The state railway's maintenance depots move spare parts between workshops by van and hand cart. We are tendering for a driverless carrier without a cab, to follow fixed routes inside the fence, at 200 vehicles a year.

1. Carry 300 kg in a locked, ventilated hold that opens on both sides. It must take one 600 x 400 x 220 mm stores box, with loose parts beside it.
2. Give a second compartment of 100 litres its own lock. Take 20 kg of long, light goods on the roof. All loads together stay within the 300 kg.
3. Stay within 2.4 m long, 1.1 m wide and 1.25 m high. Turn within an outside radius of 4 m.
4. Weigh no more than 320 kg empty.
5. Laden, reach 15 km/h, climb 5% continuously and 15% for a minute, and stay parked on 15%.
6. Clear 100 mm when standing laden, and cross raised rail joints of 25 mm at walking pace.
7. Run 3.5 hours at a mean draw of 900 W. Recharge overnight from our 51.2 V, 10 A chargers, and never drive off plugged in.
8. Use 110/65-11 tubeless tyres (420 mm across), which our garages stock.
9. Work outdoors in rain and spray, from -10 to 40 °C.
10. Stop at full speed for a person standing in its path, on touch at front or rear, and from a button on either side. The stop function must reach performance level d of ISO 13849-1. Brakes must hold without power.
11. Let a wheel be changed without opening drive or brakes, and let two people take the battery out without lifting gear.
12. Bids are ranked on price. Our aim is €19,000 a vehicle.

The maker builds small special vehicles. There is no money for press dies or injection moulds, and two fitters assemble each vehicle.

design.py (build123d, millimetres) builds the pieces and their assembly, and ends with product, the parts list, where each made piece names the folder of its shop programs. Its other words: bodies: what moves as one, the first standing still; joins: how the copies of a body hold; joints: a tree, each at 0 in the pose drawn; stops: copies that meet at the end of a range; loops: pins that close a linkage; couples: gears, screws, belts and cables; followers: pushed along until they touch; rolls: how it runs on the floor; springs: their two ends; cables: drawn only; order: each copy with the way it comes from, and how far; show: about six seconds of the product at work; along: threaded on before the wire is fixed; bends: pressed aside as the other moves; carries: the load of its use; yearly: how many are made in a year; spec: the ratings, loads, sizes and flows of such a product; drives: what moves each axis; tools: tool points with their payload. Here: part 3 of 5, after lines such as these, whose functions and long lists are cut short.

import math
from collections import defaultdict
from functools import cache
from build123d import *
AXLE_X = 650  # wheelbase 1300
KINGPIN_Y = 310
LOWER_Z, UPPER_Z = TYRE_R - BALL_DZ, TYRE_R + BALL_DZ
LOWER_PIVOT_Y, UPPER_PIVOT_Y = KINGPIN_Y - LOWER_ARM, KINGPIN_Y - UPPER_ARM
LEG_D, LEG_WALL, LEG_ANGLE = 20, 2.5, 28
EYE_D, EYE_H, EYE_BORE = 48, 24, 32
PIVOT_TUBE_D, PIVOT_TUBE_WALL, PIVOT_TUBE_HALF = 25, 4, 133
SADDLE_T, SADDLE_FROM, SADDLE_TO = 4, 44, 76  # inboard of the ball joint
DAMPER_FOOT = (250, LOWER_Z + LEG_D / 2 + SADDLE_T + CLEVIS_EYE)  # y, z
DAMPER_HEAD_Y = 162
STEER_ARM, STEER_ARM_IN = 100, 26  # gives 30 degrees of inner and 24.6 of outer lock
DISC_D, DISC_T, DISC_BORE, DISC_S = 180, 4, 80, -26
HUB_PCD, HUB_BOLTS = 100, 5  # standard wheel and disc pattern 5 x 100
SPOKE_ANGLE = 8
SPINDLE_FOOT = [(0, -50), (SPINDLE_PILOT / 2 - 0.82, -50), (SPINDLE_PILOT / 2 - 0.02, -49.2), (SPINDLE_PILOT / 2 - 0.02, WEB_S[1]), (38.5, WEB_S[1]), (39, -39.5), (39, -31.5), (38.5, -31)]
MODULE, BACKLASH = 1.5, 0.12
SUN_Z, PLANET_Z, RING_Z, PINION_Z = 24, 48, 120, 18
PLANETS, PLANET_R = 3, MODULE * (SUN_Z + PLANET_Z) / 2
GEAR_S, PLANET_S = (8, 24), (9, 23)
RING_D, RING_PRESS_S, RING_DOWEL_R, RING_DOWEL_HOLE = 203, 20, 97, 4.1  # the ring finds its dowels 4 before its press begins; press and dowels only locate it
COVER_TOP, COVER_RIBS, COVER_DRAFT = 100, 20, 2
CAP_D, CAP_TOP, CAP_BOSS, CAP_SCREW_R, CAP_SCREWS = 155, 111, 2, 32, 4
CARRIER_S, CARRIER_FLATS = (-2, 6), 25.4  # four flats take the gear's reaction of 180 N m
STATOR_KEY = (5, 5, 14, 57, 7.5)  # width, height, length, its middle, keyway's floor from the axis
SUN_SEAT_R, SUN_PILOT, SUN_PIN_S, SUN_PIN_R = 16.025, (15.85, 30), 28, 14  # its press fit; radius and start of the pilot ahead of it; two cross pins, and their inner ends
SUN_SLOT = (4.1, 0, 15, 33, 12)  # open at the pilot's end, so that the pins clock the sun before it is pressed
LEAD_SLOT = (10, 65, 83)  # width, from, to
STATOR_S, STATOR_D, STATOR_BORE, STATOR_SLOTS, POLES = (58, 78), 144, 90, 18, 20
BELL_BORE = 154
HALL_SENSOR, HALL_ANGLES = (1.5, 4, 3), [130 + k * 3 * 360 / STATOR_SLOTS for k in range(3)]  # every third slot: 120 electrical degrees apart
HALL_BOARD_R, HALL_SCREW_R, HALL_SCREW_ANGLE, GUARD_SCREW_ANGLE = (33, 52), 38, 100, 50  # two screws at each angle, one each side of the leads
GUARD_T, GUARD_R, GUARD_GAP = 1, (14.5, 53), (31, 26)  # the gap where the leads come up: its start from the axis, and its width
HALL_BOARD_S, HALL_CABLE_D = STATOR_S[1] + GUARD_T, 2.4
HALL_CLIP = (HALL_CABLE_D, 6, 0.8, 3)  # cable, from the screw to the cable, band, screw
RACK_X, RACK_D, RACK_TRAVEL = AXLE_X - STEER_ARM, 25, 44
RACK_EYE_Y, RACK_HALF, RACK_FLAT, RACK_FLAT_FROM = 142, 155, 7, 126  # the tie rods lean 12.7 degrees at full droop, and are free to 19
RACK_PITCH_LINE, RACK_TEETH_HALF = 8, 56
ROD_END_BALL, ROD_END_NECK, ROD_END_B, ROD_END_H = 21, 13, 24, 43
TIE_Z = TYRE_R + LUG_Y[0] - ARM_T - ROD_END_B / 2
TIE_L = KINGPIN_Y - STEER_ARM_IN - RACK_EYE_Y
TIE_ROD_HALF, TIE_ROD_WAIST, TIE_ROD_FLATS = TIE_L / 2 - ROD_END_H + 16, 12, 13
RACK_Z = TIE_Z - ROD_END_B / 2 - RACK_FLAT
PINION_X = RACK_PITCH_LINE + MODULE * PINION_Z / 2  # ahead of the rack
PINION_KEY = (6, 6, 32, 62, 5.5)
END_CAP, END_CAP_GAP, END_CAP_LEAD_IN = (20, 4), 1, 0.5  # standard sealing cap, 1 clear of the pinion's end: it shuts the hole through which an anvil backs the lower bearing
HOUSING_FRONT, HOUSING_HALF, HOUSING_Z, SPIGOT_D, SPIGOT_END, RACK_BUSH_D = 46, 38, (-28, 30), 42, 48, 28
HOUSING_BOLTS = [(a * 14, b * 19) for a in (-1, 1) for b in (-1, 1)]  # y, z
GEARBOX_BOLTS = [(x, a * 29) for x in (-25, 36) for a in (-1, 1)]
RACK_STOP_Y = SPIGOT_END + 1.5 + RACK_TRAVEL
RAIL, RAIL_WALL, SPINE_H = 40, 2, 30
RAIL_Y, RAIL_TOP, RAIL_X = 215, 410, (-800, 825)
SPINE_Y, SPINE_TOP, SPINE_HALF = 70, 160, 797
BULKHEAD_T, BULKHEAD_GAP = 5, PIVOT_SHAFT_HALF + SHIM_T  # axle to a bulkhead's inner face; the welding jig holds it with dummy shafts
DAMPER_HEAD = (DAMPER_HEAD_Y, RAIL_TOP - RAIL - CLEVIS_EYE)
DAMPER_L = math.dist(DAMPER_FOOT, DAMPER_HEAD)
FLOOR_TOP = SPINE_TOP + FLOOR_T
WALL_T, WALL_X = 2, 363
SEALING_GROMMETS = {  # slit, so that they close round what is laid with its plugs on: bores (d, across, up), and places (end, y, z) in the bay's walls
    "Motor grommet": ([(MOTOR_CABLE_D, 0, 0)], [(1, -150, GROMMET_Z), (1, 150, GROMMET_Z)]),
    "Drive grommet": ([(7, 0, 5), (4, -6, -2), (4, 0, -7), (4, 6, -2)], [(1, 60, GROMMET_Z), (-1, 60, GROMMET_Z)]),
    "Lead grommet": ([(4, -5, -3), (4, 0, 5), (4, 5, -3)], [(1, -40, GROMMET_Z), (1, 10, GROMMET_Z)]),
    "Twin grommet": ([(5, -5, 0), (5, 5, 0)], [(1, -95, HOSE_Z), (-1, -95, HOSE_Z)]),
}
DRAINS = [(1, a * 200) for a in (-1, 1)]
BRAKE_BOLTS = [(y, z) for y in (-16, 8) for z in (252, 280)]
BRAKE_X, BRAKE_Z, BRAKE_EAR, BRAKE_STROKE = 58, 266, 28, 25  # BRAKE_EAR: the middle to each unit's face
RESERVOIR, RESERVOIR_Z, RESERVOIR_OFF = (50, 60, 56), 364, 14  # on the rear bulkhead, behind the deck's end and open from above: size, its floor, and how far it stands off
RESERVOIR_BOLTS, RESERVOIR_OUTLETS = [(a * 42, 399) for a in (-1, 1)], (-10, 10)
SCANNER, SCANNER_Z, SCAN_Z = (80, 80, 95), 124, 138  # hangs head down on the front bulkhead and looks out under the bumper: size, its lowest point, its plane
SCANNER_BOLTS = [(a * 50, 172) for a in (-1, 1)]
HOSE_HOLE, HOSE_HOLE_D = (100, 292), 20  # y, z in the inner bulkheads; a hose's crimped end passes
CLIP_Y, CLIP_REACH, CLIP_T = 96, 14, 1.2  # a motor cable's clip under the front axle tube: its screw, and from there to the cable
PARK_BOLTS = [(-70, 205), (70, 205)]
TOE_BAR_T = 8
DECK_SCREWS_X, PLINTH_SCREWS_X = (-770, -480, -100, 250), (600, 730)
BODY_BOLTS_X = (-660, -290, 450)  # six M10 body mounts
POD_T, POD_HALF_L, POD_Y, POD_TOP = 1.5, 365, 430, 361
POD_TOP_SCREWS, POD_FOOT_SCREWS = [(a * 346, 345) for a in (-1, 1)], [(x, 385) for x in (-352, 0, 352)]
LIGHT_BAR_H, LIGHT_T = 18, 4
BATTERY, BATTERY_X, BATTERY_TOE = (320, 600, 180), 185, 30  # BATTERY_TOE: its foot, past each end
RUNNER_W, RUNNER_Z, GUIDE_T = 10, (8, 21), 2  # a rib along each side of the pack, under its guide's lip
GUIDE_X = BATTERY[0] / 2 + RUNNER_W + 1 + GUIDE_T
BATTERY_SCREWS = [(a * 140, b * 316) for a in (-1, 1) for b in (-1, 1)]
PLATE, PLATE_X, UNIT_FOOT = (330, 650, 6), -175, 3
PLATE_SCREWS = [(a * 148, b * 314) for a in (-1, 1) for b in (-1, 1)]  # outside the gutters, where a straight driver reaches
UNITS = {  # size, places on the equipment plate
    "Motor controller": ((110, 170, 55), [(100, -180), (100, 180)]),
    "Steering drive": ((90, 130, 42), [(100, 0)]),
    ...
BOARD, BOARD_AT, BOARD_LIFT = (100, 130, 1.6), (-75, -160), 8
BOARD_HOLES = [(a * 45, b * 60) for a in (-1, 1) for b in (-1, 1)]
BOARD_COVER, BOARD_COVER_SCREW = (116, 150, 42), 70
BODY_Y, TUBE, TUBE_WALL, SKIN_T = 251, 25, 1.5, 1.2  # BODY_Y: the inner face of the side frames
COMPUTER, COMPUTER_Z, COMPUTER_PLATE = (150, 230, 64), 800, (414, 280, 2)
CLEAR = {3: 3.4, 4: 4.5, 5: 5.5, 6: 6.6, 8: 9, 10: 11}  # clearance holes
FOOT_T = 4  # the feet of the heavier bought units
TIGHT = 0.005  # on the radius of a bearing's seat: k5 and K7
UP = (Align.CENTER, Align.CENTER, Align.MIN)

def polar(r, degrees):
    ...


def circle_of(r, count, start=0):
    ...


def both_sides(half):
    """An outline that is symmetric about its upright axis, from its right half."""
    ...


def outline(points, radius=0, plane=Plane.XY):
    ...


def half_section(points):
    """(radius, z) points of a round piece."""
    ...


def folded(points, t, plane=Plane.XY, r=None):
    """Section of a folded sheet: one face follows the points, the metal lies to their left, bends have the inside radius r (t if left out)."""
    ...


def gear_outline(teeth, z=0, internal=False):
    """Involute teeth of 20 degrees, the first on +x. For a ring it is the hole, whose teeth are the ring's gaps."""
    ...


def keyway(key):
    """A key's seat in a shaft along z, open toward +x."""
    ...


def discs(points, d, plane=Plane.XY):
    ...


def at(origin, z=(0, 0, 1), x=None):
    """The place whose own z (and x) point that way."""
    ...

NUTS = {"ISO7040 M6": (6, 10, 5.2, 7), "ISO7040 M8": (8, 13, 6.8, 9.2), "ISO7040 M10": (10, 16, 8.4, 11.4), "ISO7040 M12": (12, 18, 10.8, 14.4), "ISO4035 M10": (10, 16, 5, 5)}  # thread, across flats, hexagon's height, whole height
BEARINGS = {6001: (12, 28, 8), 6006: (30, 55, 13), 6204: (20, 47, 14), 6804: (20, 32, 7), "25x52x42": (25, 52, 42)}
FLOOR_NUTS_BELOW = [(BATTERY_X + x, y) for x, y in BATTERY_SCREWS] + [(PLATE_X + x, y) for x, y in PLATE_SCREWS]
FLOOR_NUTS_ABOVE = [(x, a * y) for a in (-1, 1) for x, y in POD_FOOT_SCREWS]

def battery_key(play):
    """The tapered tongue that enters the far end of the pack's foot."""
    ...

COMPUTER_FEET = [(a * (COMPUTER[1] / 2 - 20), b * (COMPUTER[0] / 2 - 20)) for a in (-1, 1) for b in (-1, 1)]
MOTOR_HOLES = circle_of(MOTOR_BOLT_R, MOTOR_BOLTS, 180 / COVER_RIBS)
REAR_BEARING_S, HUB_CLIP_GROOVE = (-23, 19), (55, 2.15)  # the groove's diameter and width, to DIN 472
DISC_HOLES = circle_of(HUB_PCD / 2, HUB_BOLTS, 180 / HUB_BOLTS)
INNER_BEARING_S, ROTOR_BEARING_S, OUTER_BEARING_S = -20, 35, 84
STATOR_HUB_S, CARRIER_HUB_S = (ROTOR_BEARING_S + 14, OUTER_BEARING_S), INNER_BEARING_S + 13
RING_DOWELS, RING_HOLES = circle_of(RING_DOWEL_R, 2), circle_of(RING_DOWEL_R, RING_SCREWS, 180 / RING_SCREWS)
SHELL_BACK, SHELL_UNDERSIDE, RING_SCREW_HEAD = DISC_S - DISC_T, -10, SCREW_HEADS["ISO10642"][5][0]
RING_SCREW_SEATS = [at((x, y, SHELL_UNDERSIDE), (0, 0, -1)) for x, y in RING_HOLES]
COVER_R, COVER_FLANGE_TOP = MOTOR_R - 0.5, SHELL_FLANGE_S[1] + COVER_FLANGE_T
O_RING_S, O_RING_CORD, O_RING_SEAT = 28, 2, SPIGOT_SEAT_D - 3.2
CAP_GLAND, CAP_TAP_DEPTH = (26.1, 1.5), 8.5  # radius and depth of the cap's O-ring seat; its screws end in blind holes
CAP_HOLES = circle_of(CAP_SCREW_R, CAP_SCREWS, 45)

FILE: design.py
@cache
def make_motor_cap():
    r, ring, top = CAP_D / 2, OUTER_BEARING_S + 14.1, CAP_TOP + CAP_BOSS
    with BuildPart() as cap:
        revolve(half_section([(0, CAP_TOP - 2), (20, CAP_TOP - 2), (20, ring), (23, ring), (23.45, ring + 0.5), (23.45, COVER_TOP), (r, COVER_TOP), (r, CAP_TOP - 1.5), (r - 1.5, CAP_TOP),
                              (51, CAP_TOP), (49, top), (0, top)]), axis=Axis.Z)
        with Locations(*[(x, y, top) for x, y in CAP_HOLES]):
            CounterSinkHole(CLEAR[4] / 2, 4.48, 20, 90)
    return cap.part


@cache
def make_ring_gear():
    with BuildPart() as ring:
        revolve(half_section([(0, GEAR_S[0]), (RING_D / 2 - 0.5, GEAR_S[0]), (RING_D / 2 + 0.025, GEAR_S[0] + 1), (RING_D / 2 + 0.025, GEAR_S[1]), (0, GEAR_S[1])]), axis=Axis.Z)
        extrude(gear_outline(RING_Z, GEAR_S[0], internal=True), amount=GEAR_S[1] - GEAR_S[0], dir=(0, 0, 1), mode=Mode.SUBTRACT)
        with Locations(*RING_DOWELS):
            Hole(RING_DOWEL_HOLE / 2)
        with Locations(*RING_HOLES):
            Hole(2.5)
    return ring.part


PLANET_BEARING_S = 12


@cache
def make_planet_gear():
    with BuildPart() as planet:
        extrude(gear_outline(PLANET_Z, PLANET_S[0]), amount=PLANET_S[1] - PLANET_S[0], dir=(0, 0, 1))
        revolve(half_section([(0, PLANET_S[0]), (12, PLANET_S[0]), (12, PLANET_BEARING_S), (14 - TIGHT, PLANET_BEARING_S), (14 - TIGHT, PLANET_S[1] - 0.5), (14.5, PLANET_S[1]), (0, PLANET_S[1])]), axis=Axis.Z, mode=Mode.SUBTRACT)
    return planet.part


@cache
def make_sun_gear():
    with BuildPart() as sun:
        extrude(gear_outline(SUN_Z, GEAR_S[0]), amount=GEAR_S[1] - GEAR_S[0], dir=(0, 0, 1))
        revolve(half_section([(0, GEAR_S[1]), (SUN_SEAT_R, GEAR_S[1]), (SUN_SEAT_R, SUN_PILOT[1] - 0.5), SUN_PILOT, (SUN_PILOT[0], ROTOR_BEARING_S - 0.5), (15.5, ROTOR_BEARING_S), (0, ROTOR_BEARING_S)]), axis=Axis.Z)
        Hole(13)
        for angle in (0, 180):
            extrude(Rot(0, 0, angle) * keyway(SUN_SLOT), amount=5, mode=Mode.SUBTRACT)
    return sun.part


PLANET_PINS = circle_of(PLANET_R, PLANETS, 60)
CARRIER_HOLE = both_sides([(u * CARRIER_FLATS / 2 - du, v * CARRIER_FLATS / 2 - dv) for u, v, du, dv in ((1, -1, 4, 0), (1, -1, 0, -4), (1, 1, 0, 4), (1, 1, 4, 0))])  # a square with cut corners


@cache
def make_planet_carrier():
    with BuildPart() as carrier:
        revolve(half_section([(0, CARRIER_HUB_S), (18.8, CARRIER_HUB_S), (18.8, CARRIER_S[0]), (PLANET_R + 12, CARRIER_S[0]), (PLANET_R + 12, CARRIER_S[1]), (0, CARRIER_S[1])]), axis=Axis.Z)
        extrude(outline(CARRIER_HOLE), amount=10, both=True, mode=Mode.SUBTRACT)
        with Locations(*PLANET_PINS):
            Hole(5)
    return carrier.part


PIN_GROOVE_S = PLANET_BEARING_S + 8


@cache
def make_planet_pin():
    g = PIN_GROOVE_S
    with BuildPart() as pin:
        revolve(half_section([(0, CARRIER_S[0]), (4.5, CARRIER_S[0]), (5.015, CARRIER_S[0] + 0.5), (5.015, CARRIER_S[1]), (7.75, CARRIER_S[1]), (7.75, PLANET_BEARING_S), (6, PLANET_BEARING_S), (6, g),
                              (5.75, g), (5.75, g + 1.1), (6, g + 1.1), (6, g + 2.5), (5.5, g + 3), (0, g + 3)]), axis=Axis.Z)
    return pin.part


@cache
def make_rotor_bell():
    """The sun and both rotor bearings are pressed into its one bore; the sun's teeth stop on its nose, and two cross pins drive it."""
    r, web = BELL_BORE / 2, STATOR_HUB_S[0]
    with BuildPart() as bell:
        revolve(half_section([(16.5, GEAR_S[1]), (22, GEAR_S[1]), (22, web - 4), (r + 2, web - 4), (r + 4, web - 2), (r + 4, STATOR_S[1] + 2), (r + 0.5, STATOR_S[1] + 2), (r, STATOR_S[1] + 1.5),
                              (r, STATOR_S[0]), (r - 2, STATOR_S[0]), (r - 2, web), (16.5, web), (16 - TIGHT, web - 0.5), (16 - TIGHT, GEAR_S[1] + 0.5)]), axis=Axis.Z)
        extrude(discs([(0, SUN_PIN_S)], 4, Plane.YZ), amount=25, both=True, mode=Mode.SUBTRACT)
    return bell.part


@cache
def make_magnet_ring():
    with BuildPart() as ring:
        with BuildSketch(Plane.XY.offset(STATOR_S[0])):
            Circle(BELL_BORE / 2 - 0.05)
            Circle(STATOR_D / 2 + 0.7, mode=Mode.SUBTRACT)
            with PolarLocations(STATOR_D / 2, POLES):
                Rectangle(7, 2, mode=Mode.SUBTRACT)
        extrude(amount=STATOR_S[1] - STATOR_S[0])
    return ring.part


HALL_R = STATOR_D / 2 - 1.7
HALL_PLACES = [Rot(0, 0, angle) * Pos(HALL_R, 0, STATOR_S[1]) for angle in HALL_ANGLES]


@cache
def make_stator():
    with BuildPart() as stator:
        with BuildSketch(Plane.XY.offset(STATOR_S[0])):
            Circle(STATOR_D / 2)
            Circle(STATOR_BORE / 2, mode=Mode.SUBTRACT)
            with PolarLocations(STATOR_D / 2, STATOR_SLOTS, 180 / STATOR_SLOTS):
                Rectangle(36, 2.5, mode=Mode.SUBTRACT)
        extrude(amount=STATOR_S[1] - STATOR_S[0])
        with BuildSketch(Plane.XY.offset(STATOR_S[0] - 6)):  # the coils' end turns
            with PolarLocations(61.5, STATOR_SLOTS):
                Rectangle(14, 15)
        extrude(amount=STATOR_S[1] - STATOR_S[0] + 12)
        with Locations(*HALL_PLACES):
            Box(HALL_SENSOR[0] + 2, HALL_SENSOR[1] + 0.2, HALL_SENSOR[2], align=(Align.MIN, Align.CENTER, Align.MAX), mode=Mode.SUBTRACT)
    return stator.part


@cache
def make_hall_sensor():
    """Lies in a recess at the mouth of a slot."""
    with BuildPart() as sensor:
        Box(*HALL_SENSOR, align=(Align.MIN, Align.CENTER, Align.MAX))
        chamfer(sensor.edges().filter_by(Axis.Z).group_by(Axis.X)[-1], 0.6)
    return sensor.part


LEAD_WAY_W, LEAD_WAY_L = 16, STATOR_BORE / 2
HALL_SCREWS, GUARD_SCREWS = ([polar(HALL_SCREW_R, a * angle) for a in (1, -1)] for angle in (HALL_SCREW_ANGLE, GUARD_SCREW_ANGLE))
HALL_CLIP_PLACE = Rot(0, 0, GUARD_SCREW_ANGLE) * Pos(HALL_SCREW_R, 0, HALL_BOARD_S)


@cache
def make_stator_hub():
    r, (foot, top) = STATOR_BORE / 2 + 0.045, STATOR_HUB_S
    width, height, _, _, floor = STATOR_KEY
    with BuildPart() as hub:
        revolve(half_section([(10.3, foot), (11.8, foot), (11.8, foot + 1), (20, foot + 1), (20, STATOR_S[0] - 3), (r + 3, STATOR_S[0] - 3), (r + 3, STATOR_S[0]), (r, STATOR_S[0]), (r, STATOR_S[1] - 0.5), (r - 0.5, STATOR_S[1]),
                              (14, STATOR_S[1]), (14, top), (10.01, top), (10.01, foot + 0.3)]), axis=Axis.Z)
        extrude(outline([(0, -width / 2), (floor + height + 0.2, -width / 2), (floor + height + 0.2, width / 2), (0, width / 2)]), amount=top, mode=Mode.SUBTRACT)
        with BuildSketch(Plane.XY.offset(LEAD_SLOT[1])):  # the leads' way out
            SlotCenterPoint((LEAD_WAY_L / 2, 0), (0, 0), LEAD_WAY_W)
        extrude(amount=top, mode=Mode.SUBTRACT)
        with Locations(*[(x, y, STATOR_S[1]) for x, y in HALL_SCREWS + GUARD_SCREWS]):
            CounterBoreHole(1.25, 1.5, 8, 10)
    return hub.part


@cache
def make_lead_guard():
    """Shuts the leads into their way, clear of the turning cover, and insulates the Hall board from the hub."""
    (bore, r), (start, width) = GUARD_R, GUARD_GAP
    with BuildPart() as guard:
        with BuildSketch():
            Circle(r)
            Circle(bore, mode=Mode.SUBTRACT)
            with Locations((start, 0)):
                RectangleRounded(r, width, 3, align=(Align.MIN, Align.CENTER), mode=Mode.SUBTRACT)
            with Locations(*HALL_SCREWS, *GUARD_SCREWS):
                Circle(CLEAR[3] / 2, mode=Mode.SUBTRACT)
        extrude(amount=GUARD_T)
    return guard.part


HALL_BOARD_OPEN = 80  # the board leaves this angle free each side of the leads


@cache
def make_hall_board():
    r0, r1 = HALL_BOARD_R
    with BuildPart() as board:
        with BuildSketch():
            with BuildLine():
                for r in (r0, r1):
                    ThreePointArc(polar(r, HALL_BOARD_OPEN), (-r, 0), polar(r, -HALL_BOARD_OPEN))
                for a in (-HALL_BOARD_OPEN, HALL_BOARD_OPEN):
                    Line(polar(r0, a), polar(r1, a))
            make_face()
            with Locations(*HALL_SCREWS):
                Circle(1.6, mode=Mode.SUBTRACT)
        extrude(amount=BOARD[2], dir=(0, 0, 1))
    return board.part


@cache
def make_shaft_seal():
    with BuildPart() as seal:
        revolve(half_section([(25.4, 0), (26, 0.7), (26, 7), (23.8, 7), (23.6, 2), (19.6, 2), (20, 6.6), (19, 6.6), (17.5, 5), (18.9, 2), (17.5, 0.6), (19, 0)]), axis=Axis.Z)
    return seal.part


@cache
def make_o_ring(inside):
    with BuildPart() as ring:
        Torus((inside + O_RING_CORD) / 2, O_RING_CORD / 2)
    return ring.part


# ================================================================ Steering: origin on the rack's axis, which runs along y
RACK_FACE, RACK_GAPS = RACK_PITCH_LINE + MODULE, 23
RACK_GAPS_HALF = RACK_GAPS * math.pi * MODULE / 2


@cache
def make_rack():
    pitch, flank = math.pi * MODULE, math.tan(math.radians(20))
    gap = lambda x: pitch / 4 + BACKLASH / 2 + (x - RACK_PITCH_LINE) * flank
    root = RACK_PITCH_LINE - 1.25 * MODULE
    with BuildPart() as rack:
        Cylinder(RACK_D / 2 - 0.025, 2 * RACK_HALF, rotation=(90, 0, 0))
        chamfer(rack.edges().filter_by(GeomType.CIRCLE), 1)
        with Locations((RACK_FACE, 0, 0)):
            Box(10, 2 * RACK_TEETH_HALF, RACK_D, align=(Align.MIN, Align.CENTER, Align.CENTER), mode=Mode.SUBTRACT)
        with BuildSketch():
            with GridLocations(0, pitch, 1, RACK_GAPS):
                Polygon((root, -gap(root)), (RACK_FACE, -gap(RACK_FACE)), (RACK_FACE, gap(RACK_FACE)), (root, gap(root)), align=None)
        extrude(amount=RACK_D, both=True, mode=Mode.SUBTRACT)
        for a in (-1, 1):
            with Locations((0, a * (RACK_FLAT_FROM + 20), RACK_FLAT)):
                Box(RACK_D, 40, 10, align=UP, mode=Mode.SUBTRACT)
            with Locations((0, a * RACK_EYE_Y)):
                Hole(5)
            with BuildSketch(Plane.XZ.offset(a * RACK_STOP_Y)):  # groove of a stop ring
                Circle(RACK_D)
                Circle(11.95, mode=Mode.SUBTRACT)
            extrude(amount=a * 1.3, mode=Mode.SUBTRACT)
    return rack.part


PINION_FACE, PINION_BEARINGS_Z = 12, (HOUSING_Z[0] + END_CAP[1] + END_CAP_GAP, HOUSING_Z[1] - 7)
PINION_TOP = HOUSING_Z[1] + 56


@cache
def make_pinion():
    low, high = PINION_BEARINGS_Z
    with BuildPart() as pinion:
        revolve(half_section([(0, low), (5.5, low), (6 + TIGHT, low + 0.5), (6 + TIGHT, low + 8), (8.5, low + 8), (8.5, -PINION_FACE), (11.5, -PINION_FACE), (11.5, high), (10 + TIGHT, high), (10 + TIGHT, HOUSING_Z[1] - 0.5), (9.5, HOUSING_Z[1]),
                              (8.99, HOUSING_Z[1]), (8.99, PINION_TOP - 1), (8, PINION_TOP), (0, PINION_TOP)]), axis=Axis.Z)
        extrude(gear_outline(PINION_Z), amount=PINION_FACE, both=True)
        extrude(keyway(PINION_KEY), amount=10, mode=Mode.SUBTRACT)
    return pinion.part


HOUSING_BACK, HOUSING_TAP_DEPTH = STEER_ARM - BULKHEAD_GAP, 14
END_CAP_SEAT = at((PINION_X, 0, HOUSING_Z[0]), (0, 0, -1))


@cache
def make_rack_housing():
    z0, z1 = HOUSING_Z
    with BuildPart() as housing:
        extrude(outline([(HOUSING_BACK, z0), (HOUSING_FRONT, z0), (HOUSING_FRONT, z1), (HOUSING_BACK, z1)], plane=Plane.XZ), amount=HOUSING_HALF, both=True)
        Cylinder(SPIGOT_D / 2, 2 * SPIGOT_END, rotation=(90, 0, 0))
        Cylinder(RACK_BUSH_D / 2, 2 * SPIGOT_END, rotation=(90, 0, 0), mode=Mode.SUBTRACT)
        with Locations((PINION_X, 0, z1)):
            CounterBoreHole(14 - TIGHT, 16 - TIGHT, z1 - PINION_BEARINGS_Z[0] - 9, z1 - PINION_BEARINGS_Z[0])
        with Locations(END_CAP_SEAT):
            CounterSinkHole(END_CAP[0] / 2, END_CAP[0] / 2 + END_CAP_LEAD_IN, PINION_BEARINGS_Z[0] - z0, 90)
        with Locations(*[at((HOUSING_BACK, y, z), (-1, 0, 0)) for y, z in HOUSING_BOLTS]):
            CounterBoreHole(3.4, 4, HOUSING_TAP_DEPTH, HOUSING_TAP_DEPTH + 4)
        with Locations(*GEARBOX_BOLTS):
            Hole(CLEAR[6] / 2)
    return housing.part


@cache
def make_end_cap():
    """A rubber-covered steel cup; its shut face lies on z = 0. Sold oversize, and drawn as fitted"""
    r, h = END_CAP[0] / 2, END_CAP[1]
    with BuildPart() as cap:
        revolve(half_section([(0, 0), (r, 0), (r, 0.7 - h), (r - 0.4, -h), (r - 1.5, -h), (r - 1.5, -1.2), (0, -1.2)]), axis=Axis.Z)
    return cap.part


GEARBOX_H, WORM_OFFSET, SERVO_END = 78, 40, 186


@cache
def make_steering_gear_motor():
    """Worm box of 40 centre distance with its braked servo motor and, on top, the absolute encoder; origin under the output."""
    with BuildPart() as unit:
        extrude(outline([(-54, -46), (50, -46), (50, WORM_OFFSET + 30), (-54, WORM_OFFSET + 30)], 10), amount=GEARBOX_H)
        with Locations((0, 0, GEARBOX_H)):
            Cylinder(27, 20, align=UP)
        with BuildSketch(Plane.YZ.offset(50)):
            with Locations((WORM_OFFSET, GEARBOX_H / 2)):
                RectangleRounded(60, 60, 8)
        extrude(amount=SERVO_END - 50)
        Cylinder(15.1, GEARBOX_H, align=UP, mode=Mode.SUBTRACT)
        with Locations((0, 0, GEARBOX_H / 2)):
            Cylinder(36.2, 24.2, mode=Mode.SUBTRACT)
        extrude(discs([(x - PINION_X, y) for x, y in GEARBOX_BOLTS], 6), amount=15, mode=Mode.SUBTRACT)
    return unit.part


@cache
def make_steering_gear_output():
    width, height, _, _, floor = PINION_KEY
    with BuildPart() as wheel:
        Cylinder(15, GEARBOX_H - 0.4)
        Cylinder(36, 24)
        Hole(9)
        Box(floor + height + 0.3, width, GEARBOX_H, align=(Align.MIN, Align.CENTER, Align.CENTER), mode=Mode.SUBTRACT)
    return wheel.part


BELLOWS_L = RACK_FLAT_FROM - 2 - HOUSING_HALF


@cache
def make_bellows():
    r, folds = SPIGOT_D / 2, 7
    crests = [(r + (3.5 if k % 2 else -1), 12 + (BELLOWS_L - 26) * k / (2 * folds)) for k in range(2 * folds + 1)]
    cuff, neck = 0.975 * r, RACK_D / 2  # the cuff is stretched over the housing's spigot
    inside = [(cuff, 0), (cuff, 11), *crests[1:], (neck, BELLOWS_L - 9), (neck, BELLOWS_L)]
    with BuildPart() as bellows:
        revolve(half_section(inside + [(x + 1.5, z) for x, z in reversed(inside)]), axis=Axis.Z)
    return bellows.part


@cache
def make_tie_rod():
    with BuildPart() as rod:
        with BuildSketch():
            RegularPolygon(TIE_ROD_FLATS / 2, 6, major_radius=False)
        extrude(amount=TIE_ROD_WAIST)
        revolve(half_section([(0, 0), (4, 0), (4, TIE_ROD_WAIST + 3), (5, TIE_ROD_WAIST + 3), (5, TIE_ROD_HALF - 1), (4, TIE_ROD_HALF), (0, TIE_ROD_HALF)]), axis=Axis.Z)
        mirror(about=Plane.XY)
    return rod.part


@cache
def make_rod_end_body():
    """The ball's bore runs along y, the shank down -z."""
    with BuildPart() as body:
        Cylinder(14, 10.5, rotation=(90, 0, 0))
        chamfer(body.edges().filter_by(GeomType.CIRCLE), 1.5)
        revolve(half_section([(0, -ROD_END_H), (7.5, -ROD_END_H), (7.5, -21), (5, -14), (5, -11.5), (0, -11.5)]), axis=Axis.Z)
        with BuildSketch(Plane.XY.offset(-ROD_END_H)):
            RegularPolygon(8.5, 6, major_radius=False)
        extrude(amount=6.5)
        with Locations((0, 0, -ROD_END_H)):
            Cylinder(5, 20, align=UP, mode=Mode.SUBTRACT)
        Sphere(ROD_END_BALL / 2 + 0.03, mode=Mode.SUBTRACT)
    return body.part


@cache
def make_rod_end_ball():
    with BuildPart() as ball:
        Sphere(ROD_END_BALL / 2)
        Cylinder(ROD_END_NECK / 2, ROD_END_B)
        Hole(5.02)
    return ball.part


# ================================================================ Brake unit: origin between actuator and master cylinder, on the push rod
BRAKE_BRACKET_T, BRAKE_EAR_BOLTS, MASTER_FLANGE = 4, [(-24, 0), (24, 0)], 12
BRAKE_PILLAR = (CLEAR[6], 12, 2 * BRAKE_EAR - BRAKE_BRACKET_T)  # bore, outside, length


@cache
def make_brake_bracket():
    """Carries weight only: two bolts through pillars take the push between the units."""
    with BuildPart() as bracket:
        extrude(folded([(36, BRAKE_EAR), (-BRAKE_X, BRAKE_EAR), (-BRAKE_X, -BRAKE_EAR)], BRAKE_BRACKET_T), amount=28, both=True)
        extrude(discs([(y, z - BRAKE_Z) for y, z in BRAKE_BOLTS], CLEAR[6], Plane.YZ.offset(-BRAKE_X)), amount=BRAKE_BRACKET_T, mode=Mode.SUBTRACT)
        for spots, d in ((BRAKE_EAR_BOLTS, CLEAR[6]), ([(0, 0)], 22)):
            extrude(discs(spots, d, Plane.XZ), amount=BRAKE_EAR, both=True, mode=Mode.SUBTRACT)
    return bracket.part


ACTUATOR_L, MASTER_L, PUSH_ROD_TIP = 130, 118, 8 - 2 * BRAKE_EAR
MASTER_CHAMBERS = {1: (60, 80), -1: (94, 108)}  # one for each axle: its inlet and its two outlets, from the flange
MASTER_BOSS, MASTER_PORT_PITCH = 18, 16  # the axis to the ports' faces; between a chamber's outlets


@cache
def make_brake_actuator():
    """Its face lies on z = 0, the rod comes out toward -z."""
    with BuildPart() as case:
        with BuildSketch():
            RectangleRounded(64, 52, 6)
        extrude(amount=ACTUATOR_L)
        with BuildSketch(Plane.XY.offset(30)):
            with Locations((0, 48)):
                RectangleRounded(44, 46, 6)
        extrude(amount=ACTUATOR_L - 30)
        Cylinder(8.05, 20, align=UP, mode=Mode.SUBTRACT)
        with Locations((0, 0, 20)):
            Cylinder(12.1, BRAKE_STROKE + 20, align=UP, mode=Mode.SUBTRACT)
        extrude(discs(BRAKE_EAR_BOLTS, 6), amount=14, mode=Mode.SUBTRACT)
    return case.part


@cache
def make_brake_actuator_rod():
    with BuildPart() as rod:
        revolve(half_section([(0, -6), (5, -6), (5, -20), (8, -20), (8, 20 + BRAKE_STROKE), (12, 20 + BRAKE_STROKE), (12, 40 + BRAKE_STROKE), (0, 40 + BRAKE_STROKE)]), axis=Axis.Z)
    return rod.part


@cache
def make_master_cylinder():
    """Tandem, bore 19; its flange lies on z = 0. The front axle's chamber opens toward +x, the rear axle's toward -x."""
    with BuildPart() as body:
        with BuildSketch():
            SlotOverall(68, 34)
        extrude(amount=MASTER_FLANGE)
        Cylinder(16, MASTER_L, align=UP)
        for e, (inlet, outlet) in MASTER_CHAMBERS.items():
            with Locations(at((0, 0, inlet), (0, 1, 0))):
                Cylinder(7, MASTER_BOSS, align=UP)
            with BuildSketch(Plane.YZ):
                with Locations((0, outlet)):
                    SlotCenterToCenter(MASTER_PORT_PITCH, 15)
            extrude(amount=e * MASTER_BOSS)
        Cylinder(6, 4, align=UP, mode=Mode.SUBTRACT)
        with Locations((0, 0, 4)):
            Cylinder(9.55, 40 + BRAKE_STROKE, align=UP, mode=Mode.SUBTRACT)
        extrude(discs(BRAKE_EAR_BOLTS, CLEAR[6]), amount=MASTER_FLANGE, mode=Mode.SUBTRACT)
    return body.part


@cache
def make_master_piston():
    with BuildPart() as piston:
        revolve(half_section([(0, PUSH_ROD_TIP), (5, PUSH_ROD_TIP), (5, 4), (9.5, 4), (9.5, 44), (0, 44)]), axis=Axis.Z)
    return piston.part


@cache
def make_brake_reservoir():
    """Its foot lies on x = 0, and it stands out toward -x."""
    (length, width, h), (y, z) = RESERVOIR, RESERVOIR_BOLTS[1]
    with BuildPart() as tank:
        with BuildSketch(Plane.YZ):
            with Locations((0, z)):
                SlotCenterToCenter(2 * y, 16)
            with Locations(*RESERVOIR_BOLTS):
                Circle(CLEAR[6] / 2, mode=Mode.SUBTRACT)
        extrude(amount=-FOOT_T)
        with Locations((0, 0, z)):
            Box(RESERVOIR_OFF, width - 20, 16, align=(Align.MAX, Align.CENTER, Align.CENTER))
        with BuildSketch(Plane.XY.offset(RESERVOIR_Z)):
            with Locations((-RESERVOIR_OFF - length / 2, 0)):
                RectangleRounded(length, width, 8)
        extrude(amount=h)
        with Locations((-RESERVOIR_OFF - length / 2, 0, RESERVOIR_Z + h)):  # cap
            Cylinder(20, 12, align=UP)
        extrude(discs([(y, RESERVOIR_Z + 5) for y in RESERVOIR_OUTLETS], 7, Plane.YZ.offset(-RESERVOIR_OFF)), amount=RESERVOIR_OFF)
    return tank.part


# ================================================================ Electrics: bought units by their outsides
def unit_feet(size):
    """A unit's screw holes: four on the larger ones, else two."""
    return [(a * (size[0] / 2 - 12), b * (size[1] / 2 - 7)) for a in ((-1, 1) if size[0] > 80 else (0,)) for b in (-1, 1)]


@cache
def make_unit(name):
    size = w, length, h = UNITS[name][0]
    with BuildPart() as unit:
        with BuildSketch():
            RectangleRounded(w, length, 4)
            with Locations(*unit_feet(size)):
                Circle(CLEAR[5] / 2, mode=Mode.SUBTRACT)
        extrude(amount=UNIT_FOOT)
        with BuildSketch():
            RectangleRounded(w, length - 30, w / 2 - 1 if name == "Contactor" else 5)
        extrude(amount=h - 10)
        with Locations((0, 0, h - 10)):
            if w > 80:  # terminal block and cooling fins
                with Locations((w / 2 - 14, 0)):
                    Box(20, length - 50, 10, align=UP)
                with Locations((-14, 0)), GridLocations(11, 0, int(w / 11) - 3, 1):
                    Box(3, length - 44, 10, align=UP)
            else:  # two terminals
                with GridLocations(0, 30, 1, 2):
                    Cylinder(5, 10, align=UP)
    return unit.part


BATTERY_POSTS = {"plus": (-110, 130, 24), "minus": (-60, 130, 24), "switch": (15, 130, 12), "signal": (60, 130, 12)}  # x, z and height on the +y end


@cache
def make_battery():
    w, length, h = BATTERY
    with BuildPart() as pack:
        with BuildSketch(Plane.XY.offset(FOOT_T)):
            RectangleRounded(w, length, 8)
        extrude(amount=h - FOOT_T)
        chamfer(pack.edges().group_by(Axis.Z)[-1], 4)
        runners = both_sides([(w / 2 - RUNNER_W, -length / 2), (w / 2 + RUNNER_W, 40 - length / 2), (w / 2 + RUNNER_W, length / 2 - 10)])  # tapered, to find the guides
        extrude(outline(runners, plane=Plane.XY.offset(RUNNER_Z[0])), amount=RUNNER_Z[1] - RUNNER_Z[0], dir=(0, 0, 1))
        with Locations((0, 0, h - 45)), GridLocations(w, 0.6 * length, 2, 2):
            Box(50, 120, 36, mode=Mode.SUBTRACT)  # grips for two to carry it by
        with BuildSketch():
            RectangleRounded(w - 6, length + 2 * BATTERY_TOE, 6)
            add(outline(battery_key(1)), mode=Mode.SUBTRACT)
            with Locations(*BATTERY_SCREWS):
                Circle(CLEAR[6] / 2, mode=Mode.SUBTRACT)
        extrude(amount=FOOT_T)
        end = Plane.XZ.offset(-length / 2)
        for x, z, height in BATTERY_POSTS.values():
            extrude(discs([(x, z)], height + 9, end), amount=-height)
        extrude(folded([(-60, length / 2), (-60, length / 2 + 36), (60, length / 2 + 36), (60, length / 2)], 6, Plane.XY.offset(60)), amount=14, dir=(0, 0, 1))  # handle
    return pack.part


UNIT_SCREWS = [(x + dx, y + dy) for size, spots in UNITS.values() for x, y in spots for dx, dy in unit_feet(size)]
COVER_SCREWS = [(BOARD_AT[0] + a * BOARD_COVER_SCREW, BOARD_AT[1] + b * 55) for a in (-1, 1) for b in (-1, 1)]
BOARD_POSTS = [(BOARD_AT[0] + x, BOARD_AT[1] + y) for x, y in BOARD_HOLES]


@cache
def make_equipment_plate():
    """Spreads the drives' heat into the floor."""
    with BuildPart() as plate:
        with BuildSketch():
            RectangleRounded(*PLATE[:2], 8)
            for spots, d in ((PLATE_SCREWS, CLEAR[6]), (UNIT_SCREWS + COVER_SCREWS, 5), (BOARD_POSTS, 3)):
                with Locations(*spots):
                    Circle(d / 2, mode=Mode.SUBTRACT)
        extrude(amount=PLATE[2])
    return plate.part


@cache
def make_control_board():
    with BuildPart() as board:
        with BuildSketch():
            Rectangle(*BOARD[:2])
            with Locations(*BOARD_HOLES):
                Circle(1.6, mode=Mode.SUBTRACT)
        extrude(amount=BOARD[2])
    return board.part


@cache
def make_board_cover():
    half, length, h = BOARD_COVER[0] / 2, BOARD_COVER[1], BOARD_COVER[2]
    foot = BOARD_COVER_SCREW + 9
    with BuildPart() as cover:
        extrude(folded([(-foot, 0), (-half, 0), (-half, h), (half, h), (half, 0), (foot, 0)], SKIN_T, Plane.XZ), amount=length / 2, both=True)
        extrude(discs([(x - BOARD_AT[0], y - BOARD_AT[1]) for x, y in COVER_SCREWS], CLEAR[5]), amount=SKIN_T, mode=Mode.SUBTRACT)
    return cover.part


@cache
def make_parking_actuator():
    """Spring-applied, power-released; pulls the cables of one axle's calipers."""
    with BuildPart() as unit:
        with BuildSketch():
            RectangleRounded(164, 40, 6)
            with Locations(*[(x, 0) for x, _ in PARK_BOLTS]):
                Circle(CLEAR[6] / 2, mode=Mode.SUBTRACT)
        extrude(amount=FOOT_T)
        with BuildSketch():
            RectangleRounded(116, 70, 10)
        extrude(amount=44)
        with BuildSketch(Plane.XY.offset(44)):  # winds the spring back for towing
            RegularPolygon(6.5, 6, major_radius=False)
        extrude(amount=8)
    return unit.part


@cache
def make_laser_scanner():
    """Its back lies on x = 0, and it looks toward +x."""
    (length, width, h), (y, z), head = SCANNER, SCANNER_BOLTS[1], 2 * (SCAN_Z - SCANNER_Z)
    with BuildPart() as unit:
        with BuildSketch(Plane.YZ):
            with Locations((0, z)):
                SlotCenterToCenter(2 * y, 16)
            with Locations(*SCANNER_BOLTS):
                Circle(CLEAR[6] / 2, mode=Mode.SUBTRACT)
        extrude(amount=FOOT_T)
        with BuildSketch(Plane.XY.offset(SCANNER_Z + head)):
            with Locations((length / 2, 0)):
                RectangleRounded(length, width, 6)
        extrude(amount=h - head)
        with Locations((length / 2, 0, SCANNER_Z)):  # window
            Cone(width / 2 - 10, width / 2 - 4, head, align=UP)
    return unit.part


@cache
def make_computer():
    w, length, h = COMPUTER
    with BuildPart() as unit:
        Box(length, w, h - 14, align=UP)
        with Locations((0, 0, h - 14)), GridLocations(14, 0, 16, 1):
            Box(3, w, 14, align=UP)
        extrude(discs(COMPUTER_FEET, 5), amount=10, mode=Mode.SUBTRACT)
    return unit.part


PANEL_PARTS = {  # thread, depth behind the panel's face, and the head as (radius, height)
    "Stop button": (22, 47, [(14.75, 0), (14.75, 11), (10, 11), (10, 20), (15, 20), (15, 33), (11, 38), (0, 39)]),
    "Main switch": (22, 50, [(15, 0), (15, 6), (12, 8), (12, 18), (10, 20), (0, 20)]),
    "Start button": (19, 30, [(11, 0), (11, 1), (9, 2), (7.3, 2), (7.3, 2.5), (0, 2.5)]),
    "Capped socket": (16, 22, [(11, 0), (11, 3), (9.5, 3), (9.5, 9), (8, 10), (0, 10)]),
    "Charging socket": (19, 30, [(12.5, 0), (12.5, 3), (11, 3), (11, 9), (9.5, 10), (0, 10)]),
    "Status lamp": (10, 22, [(6, 0), (6, 1.8), (3.25, 1.8), (2.5, 2.8), (0, 3.1)]),
    "Front camera": (12, 30, [(7.5, 0), (7.5, LIGHT_T), (5, LIGHT_T), (4, LIGHT_T - 1), (0, LIGHT_T - 0.5)]),
    "Body connector": (30, 26, [(19, 0), (19, 3), (16, 3), (16, 12), (18, 12), (18, 26), (11, 30), (11, 36), (0, 36)]),
}


@cache
def make_panel_part(name):
    m, depth, head = PANEL_PARTS[name]
    with BuildPart() as part:
        revolve(half_section([(0, -depth), (m / 2, -depth), (m / 2, 0), *head]), axis=Axis.Z)
    return part.part


# ================================================================ Where each copy goes, and in what order
places, bodies, joins = defaultdict(list), defaultdict(list, frame=[]), []
joints, loops, couples, stops, springs, drives, road_wheels = [], [], [], [], [], [], []
followers, bump_stops, rack_boots, rack_eyes, bay_walls, gutters, release_pulls = [], [], {}, {}, {}, {}, {}
X, Y, Z, HERE = Vector(1, 0, 0), Vector(0, 1, 0), Vector(0, 0, 1), Location()
OVER = Rot(180, 0, 0)
SIDES, ENDS = {"left": 1, "right": -1}, {"front": 1, "rear": -1}


def point(frame, *local):
    return list((frame * Pos(*local)).position)


def way(frame, local):
    return (frame * Pos(local)).position - frame.position


def level(z, spots, facing=1):
    """Places on a level face, for screws and nuts."""
    return [at((x, y, z), (0, 0, facing)) for x, y in spots]


def upright(x, spots, facing):
    """Places (y, z) on a face across the x axis."""
    return [at((x, y, z), (facing, 0, 0)) for y, z in spots]


def mirrored(spots):
    return [(x, a * y) for x, y in spots for a in (-1, 1)]


class Group:
    """Pieces that are put together in a frame of their own. A piece's moves lead from its place outward; without any it comes along its own z."""

    def __init__(self, name, frame=HERE, body="frame"):
        self.name, self.frame, self.body, self.steps = name, frame, body, []

    def copy(self, piece, place=HERE, body=None):
        places[piece].append(self.frame * place)
        name = f"{piece}-{len(places[piece])}"
        bodies[body or self.body].append(name)
        return name

    def step(self, names, *moves):
        path = [way(self.frame, move) for move in moves]
        how = {"path": [list(move) for move in path]} if len(path) > 1 else {"from": list(path[0].normalized()), "travel": path[0].length}
        self.steps.append({"put": names, **how} if self.steps else {"put": names})

    def put(self, piece, place=HERE, *moves, body=None, **joined):
        name = self.copy(piece, place, body)
        self.step([name], *(moves or [way(place, 120 * Z)]))
        joins.extend([name, other, how] for how, others in joined.items() for other in ([others] if isinstance(others, str) else others))
        return name

    def fasten(self, piece, spots, travel=60, body=None, **joined):
        """Screws, nuts or pins; those that point the same way go in together."""
        names, ways = [self.copy(piece, spot, body) for spot in spots], defaultdict(list)
        for name, spot in zip(names, spots):
            ways[tuple(round(v, 6) for v in way(spot, travel * Z))].append(name)
            joins.extend([name, other, how] for how, other in joined.items())
        for move, together in ways.items():
            self.step(together, Vector(move))
        return names

    def unit(self, parts, *moves):
        """The (piece, place, body) parts of one bought unit."""
        names = [self.copy(*part) for part in parts]
        self.step(names, *moves)
        return names

    def bearing(self, size, place, move, inner_body, housing):
        inner, outer = self.unit([(f"Bearing {size} inner ring", place, inner_body), (f"Bearing {size} outer ring", place)], move)
        joins.append([outer, housing, "press"])
        return inner

    def take(self, group, *moves):
        self.steps.append({"group": group.name, "steps": group.steps})
        self.step(["@" + group.name], *moves)


def joint(name, kind, on, spot, axis, **more):
    joints.append({"name": name, "type": kind, "on": on, "moves": name, "at": list(spot), "axis": list(axis), **more})

def weld_frame():
    g = Group("chassis frame")
    floor = g.put("Bay floor", Pos(0, 0, SPINE_TOP))
    g.fasten("Clinch nut M6", level(SPINE_TOP, FLOOR_NUTS_BELOW, -1) + level(FLOOR_TOP, FLOOR_NUTS_ABOVE), press=floor)
    spines = [g.put("Spine rail", Pos(-SPINE_HALF, a * SPINE_Y, SPINE_TOP - SPINE_H / 2), -60 * Z, weld=floor) for a in (-1, 1)]
    for a in (-1, 1):
        g.put("Battery guide", Pos(BATTERY_X - a * GUIDE_X, 0, FLOOR_TOP) * Rot(0, 0, 90 - 90 * a), weld=floor)
    g.put("Battery stop", Pos(BATTERY_X, 0, FLOOR_TOP), weld=floor)
    plates = {}
    for end, e in ENDS.items():
        wall = Group(f"{end} bay wall", at((e * WALL_X, 0, 0), (-e, 0, 0), (0, -e, 0)))
        plates[end] = bay_walls[e] = wall.put("Bay wall" if e > 0 else "Rear bay wall")
        wall.fasten("Clinch nut M6", [at((a * POD_TOP_SCREWS[1][1], POD_TOP - POD_T - WALL_T, WALL_X - POD_TOP_SCREWS[1][0]), (0, -1, 0)) for a in (-1, 1)], press=plates[end])
        wall.fasten("Clinch nut M6", level(WALL_T, PARK_BOLTS), press=plates[end])
        g.take(wall, 300 * Z)
        joins.append([plates[end], floor, "weld"])
        for piece, side in (("Inner bulkhead", -1), ("Outer bulkhead", 1)):
            middle = e * (AXLE_X + side * (BULKHEAD_GAP + BULKHEAD_T / 2))
            plates[end, side] = g.put(piece, Plane.YZ.offset(middle - BULKHEAD_T / 2).location, 320 * Z, weld=spines)
    rails = [g.put("Top rail", Pos(RAIL_X[0], a * RAIL_Y, RAIL_TOP - RAIL / 2), weld=list(plates.values())) for a in (-1, 1)]
    for rail, a in zip(rails, (-1, 1)):
        for end, e in ENDS.items():
            g.put("Bay gusset", at((0, a * RAIL_Y, 0), (0, -e, 0), (e, 0, 0)), a * 120 * Y, weld=[rail, plates[end], plates[end, -1]])
        gutters[a] = g.put("Bay gutter", Rot(0, 0, 90 - 90 * a), weld=[rail, *bay_walls.values()])
    tubes = {}
    for e in ENDS.values():
        tube = tubes[e] = g.put("Axle tube", at((e * AXLE_X, RAIL / 2 - RAIL_Y, RAIL_TOP - RAIL / 2), (0, 0, -1), (0, 1, 0)), 120 * Z, weld=rails)
        for a in (-1, 1):
            g.put("Clevis", Pos(e * AXLE_X, a * DAMPER_HEAD_Y, RAIL_TOP - RAIL) * OVER, -300 * Z, weld=tube)
    g.put("Toe bar", Pos(BULKHEAD_GAP - AXLE_X, 0, RACK_Z + RACK_FLAT - TOE_BAR_T) * Rot(0, 0, 180), -20 * X, 500 * Y, weld=plates["rear", -1])
    for rail, a in zip(rails, (-1, 1)):
        g.fasten("Rivet nut M6", level(RAIL_TOP, [(x, a * RAIL_Y) for x in DECK_SCREWS_X + PLINTH_SCREWS_X]), crimp=rail)
        g.fasten("Rivet nut M10", level(RAIL_TOP, [(x, a * RAIL_Y) for x in BODY_BOLTS_X]), crimp=rail)
    clips = [at((AXLE_X, a * CLIP_Y, RAIL_TOP - RAIL), (0, 0, -1), (0, a, 0)) for a in (-1, 1)]
    g.fasten("Rivet nut M6", clips, crimp=tubes[1])
    g.fasten("Cable clip", clips)
    g.fasten("Button screw M6x16", [spot * Pos(0, 0, 2 * CLIP_T) for spot in clips])
    g.fasten("Drain valve", level(FLOOR_TOP, DRAINS))
    return g


def grommet_place(e, y, z):
    return at((e * WALL_X, y, z), (e, 0, 0))


def fit_grommets(chassis):
    """They go round the cables and hoses once these are laid."""
    for name, (_, spots) in SEALING_GROMMETS.items():
        for e, y, z in spots:
            chassis.put(name, grommet_place(e, y, z), e * 40 * X, press=bay_walls[e])  # sold oversize, and drawn as fitted
    for e in ENDS.values():
        chassis.fasten("Hose grommet", upright(e * (AXLE_X - BULKHEAD_GAP), [(a * HOSE_HOLE[0], HOSE_HOLE[1]) for a in (-1, 1)], e), 30)


def build_steering_gear():
    g = Group("steering gear", Pos(RACK_X, 0, RACK_Z))
    post, top = Pos(PINION_X, 0, 0), HOUSING_Z[1]
    housing = g.put("Rack housing")
    foot = g.bearing(6001, post * Pos(0, 0, PINION_BEARINGS_Z[0]), 80 * Z, "steering", housing)
    bushes = g.fasten("Rack bush", [at((0, a * SPIGOT_END, 0), (0, a, 0)) for a in (-1, 1)], press=housing)
    rack = g.put("Rack", HERE, 260 * Y, body="rack")
    part = Group("pinion with bearing", g.frame * post)
    pinion = part.put("Pinion", body="steering", press=foot)
    joins.append([part.bearing(6804, Pos(0, 0, PINION_BEARINGS_Z[1]), 80 * Z, "steering", housing), pinion, "press"])
    g.take(part, 120 * Z)  # a sleeve pushes both rings of the upper bearing, and an anvil backs the lower one's inner ring
    g.put("End cap", END_CAP_SEAT, press=housing)
    g.put("Key 6x6x32", post, 40 * X, body="steering")
    motor = g.unit([("Steering gear motor", post * Pos(0, 0, top)), ("Steering gear output", post * Pos(0, 0, top + GEARBOX_H / 2), "steering")], 80 * Z)
    g.fasten("Screw M6x70", level(HOUSING_Z[0], GEARBOX_BOLTS, -1), 90)
    for a, bush in zip((-1, 1), bushes):
        ring = g.put("Circlip 25", at((0, a * RACK_STOP_Y, 0), (0, a, 0)), body="rack")
        boot = rack_boots[a] = g.put("Bellows", at((0, a * HOUSING_HALF, 0), (0, a, 0)), a * 150 * Y)
        stops.append({"joint": "rack", "at": -a * RACK_TRAVEL, "between": [ring, bush]})
        springs.append({"copy": boot, "from": ["frame", point(g.frame, 0, a * HOUSING_HALF, 0)], "to": ["rack", point(g.frame, 0, a * (HOUSING_HALF + BELLOWS_L), 0)]})
    feed = math.radians(MODULE * PINION_Z / 2)  # mm of rack a degree
    joint("steering", "hinge", "frame", point(g.frame, PINION_X, 0, 0), Z, range=[-RACK_TRAVEL / feed, RACK_TRAVEL / feed])
    joint("rack", "slide", "frame", g.frame.position, Y, range=[-RACK_TRAVEL, RACK_TRAVEL])
    couples.append({"follows": "rack", "drive": "steering", "ratio": -feed, "between": [rack, pinion]})
    drives.append({"joint": "steering", "by": motor, "rated": 19, "peak": 42, "speed": 450, "brake": True})
    return g


def build_tie_rod(corner, e, a):
    inner = "rack" if e > 0 else "frame"
    g = Group(f"{corner} tie rod", at((e * RACK_X, a * (RACK_EYE_Y + TIE_L / 2), TIE_Z), (0, a, 0), (-a, 0, 0)), f"{corner} tie rod")
    g.put("Tie rod")
    for k, holder, nut, end in ((-1, inner, "Thin nut M10", "Rod end"), (1, f"{corner} knuckle", "Left-hand nut", "Left-hand rod end")):
        eye = at((0, 0, k * TIE_L / 2), (0, 0, k))
        g.put(nut, eye * Pos(0, 0, -ROD_END_H - NUTS["ISO4035 M10"][3]))
        body, _ = g.unit([(end, eye), (f"{end} ball", eye * Rot(90, 0, 0), holder)], k * 60 * Z)
        if holder == "rack":
            rack_eyes[a] = body
    joint(g.body, "ball", inner, point(g.frame, 0, 0, -TIE_L / 2), a * Y)
    loops.append({"type": "ball", "between": [g.body, f"{corner} knuckle"], "at": point(g.frame, 0, 0, TIE_L / 2)})
    return g


def build_hub_motor(corner, frame):
    knuckle, wheel, rotor = (f"{corner} {body}" for body in ("knuckle", "wheel", "rotor"))
    along = lambda s: Pos(0, 0, s)
    g = Group(f"{corner} hub motor", frame, knuckle)
    g.put("Cable seal", along(SPINDLE_FOOT[0][1]), -30 * Z, press=g.put("Motor spindle"))

    part = Group(f"{corner} motor shell", frame, wheel)
    shell = part.put("Motor shell")
    part.bearing(6006, along(INNER_BEARING_S), 80 * Z, knuckle, shell)
    part.put("Shaft seal", along(SHELL_BACK + 1.5), -40 * Z, press=shell)
    part.fasten("Dowel 4x24", level(GEAR_S[1] - 24, RING_DOWELS), press=shell)
    ring = part.put("Ring gear", press=shell)
    part.fasten("Countersunk screw M5x30", RING_SCREW_SEATS)
    fit_disc(part)
    g.take(part, 160 * Z)

    part, planets = Group(f"{corner} carrier", frame, knuckle), []
    carrier = part.put("Planet carrier")
    part.fasten("Planet pin", level(0, PLANET_PINS), press=carrier)
    for k, spot in enumerate(level(0, PLANET_PINS), 1):
        planet = Group(f"{corner} planet {k}", frame * spot, f"{corner} planet {k}")
        planets.append(planet.put("Planet gear"))
        planet.bearing(6001, along(PLANET_BEARING_S), 40 * Z, knuckle, planets[-1])
        part.take(planet, 40 * Z)
        joint(planet.body, "hinge", knuckle, planet.frame.position, Y)
        couples.append({"follows": planet.body, "drive": wheel, "ratio": RING_Z / PLANET_Z, "between": [planets[-1], ring]})
    part.fasten("Circlip 12", level(PIN_GROOVE_S, PLANET_PINS))
    g.take(part, 130 * Z)
    g.put("Circlip 25", along(CARRIER_S[1]))

    part = Group(rotor, frame * Rot(0, 0, 180 / SUN_Z), rotor)
    bell = part.put("Rotor bell")
    part.fasten("Dowel 4x8", [at((a * SUN_PIN_R, 0, SUN_PIN_S), (a, 0, 0)) for a in (-1, 1)], 90, press=bell)
    sun = part.put("Sun gear", HERE, -40 * Z, press=bell)
    for s in (ROTOR_BEARING_S, ROTOR_BEARING_S + BEARINGS[6804][2]):
        part.bearing(6804, along(s), 60 * Z, knuckle, bell)
    magnets = part.put("Magnet ring", glue=bell)
    g.take(part, 120 * Z)
    joint(rotor, "hinge", knuckle, frame.position, Y)
    couples.append({"follows": rotor, "drive": f"{corner} planet 1", "ratio": -PLANET_Z / SUN_Z, "between": [sun, planets[0]]})

    g.put("Key 5x5x14", HERE, 9 * X, 70 * Z)
    part = Group(f"{corner} stator", frame, knuckle)
    hub = part.put("Stator hub")
    stator = part.put("Stator", press=hub)
    part.fasten("Hall sensor", HALL_PLACES, 20, glue=stator)
    g.take(part, 80 * Z)
    g.put("Lead guard", along(STATOR_S[1]))
    g.put("Hall board", along(HALL_BOARD_S))
    g.put("Hall cable clip", HALL_CLIP_PLACE)
    g.fasten("Button screw M3x8", level(HALL_BOARD_S + BOARD[2], HALL_SCREWS) + level(HALL_BOARD_S + 2 * HALL_CLIP[2], GUARD_SCREWS[:1]) + level(HALL_BOARD_S, GUARD_SCREWS[1:]))

    part = Group(f"{corner} motor cover", frame, wheel)
    cover = part.put("Motor cover")
    part.put("Cover O-ring", along(O_RING_S), -30 * Z)
    part.bearing(6204, along(OUTER_BEARING_S), 40 * Z, knuckle, cover)
    g.take(part, 110 * Z)
    g.fasten("Screw M6x20", level(COVER_FLANGE_TOP, MOTOR_HOLES), 90, wheel)
    g.put("Spindle nut M17", along(OUTER_BEARING_S + BEARINGS[6204][2]))
    g.put("Cap O-ring", along(COVER_TOP - CAP_GLAND[1] / 2), body=wheel)
    g.put("Motor cap", body=wheel)
    g.fasten("Countersunk screw M4x20", level(CAP_TOP + CAP_BOSS, CAP_HOLES), body=wheel)
    drives.append({"joint": wheel, "by": [stator, magnets], "rated": 43, "peak": 150, "speed": 1260})
    return g


def fit_disc(g):
    g.put("Brake disc", Pos(0, 0, DISC_S - DISC_T) * Rot(0, 0, 180 / HUB_BOLTS), -40 * Z)
    g.fasten("Button screw M8x16", level(DISC_S - DISC_T, DISC_HOLES, -1))


def build_rear_hub(corner, frame):
    knuckle, (inner, outer) = f"{corner} knuckle", REAR_BEARING_S
    g = Group(f"{corner} spindle", frame, knuckle)
    g.put("Rear spindle")
    part = Group(f"{corner} hub", frame * Rot(0, 0, SPOKE_ANGLE), f"{corner} wheel")
    hub = part.put("Rear hub")
    part.bearing("25x52x42", Pos(0, 0, inner), -60 * Z, knuckle, hub)
    part.put("Bore circlip 52", Pos(0, 0, inner) * OVER)
    fit_disc(part)
    g.take(part, 90 * Z)
    g.put("Spindle nut M20", Pos(0, 0, outer))
    g.put("Dust cap", body=part.body, press=hub)
    return g


def build_wheel(corner, frame, rim):
    g = Group(f"{corner} wheel", frame, f"{corner} wheel")
    road_wheels.append([g.body, g.put("Tyre", HERE, 140 * Z, press=g.put(rim))])  # levered over the lip, and seated on its beads by the air
    return g


def build_wishbone(corner, e, a, which, z, arm):
    g = Group(f"{corner} {which} arm", at((e * AXLE_X, a * KINGPIN_Y, z), x=(-a, 0, 0)), f"{corner} {which} arm")
    eye = g.put("Wishbone eye")
    legs = [g.put(f"{which.capitalize()} leg", spot, way(spot, 40 * X), weld=eye) for spot in (Rot(0, 0, 90 - LEG_ANGLE), Rot(0, 180, 0) * Rot(0, 0, 90 - LEG_ANGLE))]
    pivot = at((0, arm, 0), (1, 0, 0))
    tube = g.put("Pivot tube", pivot, 40 * Y, weld=legs)
    if which == "lower":
        saddle = g.put("Saddle", Pos(0, 0, LEG_D / 2), weld=legs)
        g.put("Clevis", Pos(0, KINGPIN_Y - DAMPER_FOOT[0], LEG_D / 2 + SADDLE_T), weld=saddle)
    g.fasten("Pivot bush", [pivot * at((0, 0, k * PIVOT_TUBE_HALF), (0, 0, k)) for k in (-1, 1)], press=tube)  # bushes are sold oversize, and drawn as fitted
    g.put("Pivot shaft", pivot, 300 * X, body="frame")
    ball = HERE if which == "lower" else OVER
    housing, _ = g.unit([("Ball joint housing", ball), ("Ball joint stud", ball, f"{corner} knuckle")], way(ball, -90 * Z))
    joins.append([housing, eye, "press"])
    g.put("Circlip 32", ball * Pos(0, 0, EYE_H / 2))
    return g


def arm_swing(stroke):
    """How far the lower arm has risen, in degrees, when the damper is that much shorter."""
    foot, head = (math.dist(eye, (LOWER_PIVOT_Y, LOWER_Z)) for eye in (DAMPER_FOOT, DAMPER_HEAD))
    spread = lambda length: math.degrees(math.acos((foot**2 + head**2 - length**2) / (2 * foot * head)))
    return math.trunc(100 * (spread(DAMPER_L) - spread(DAMPER_L - stroke))) / 100
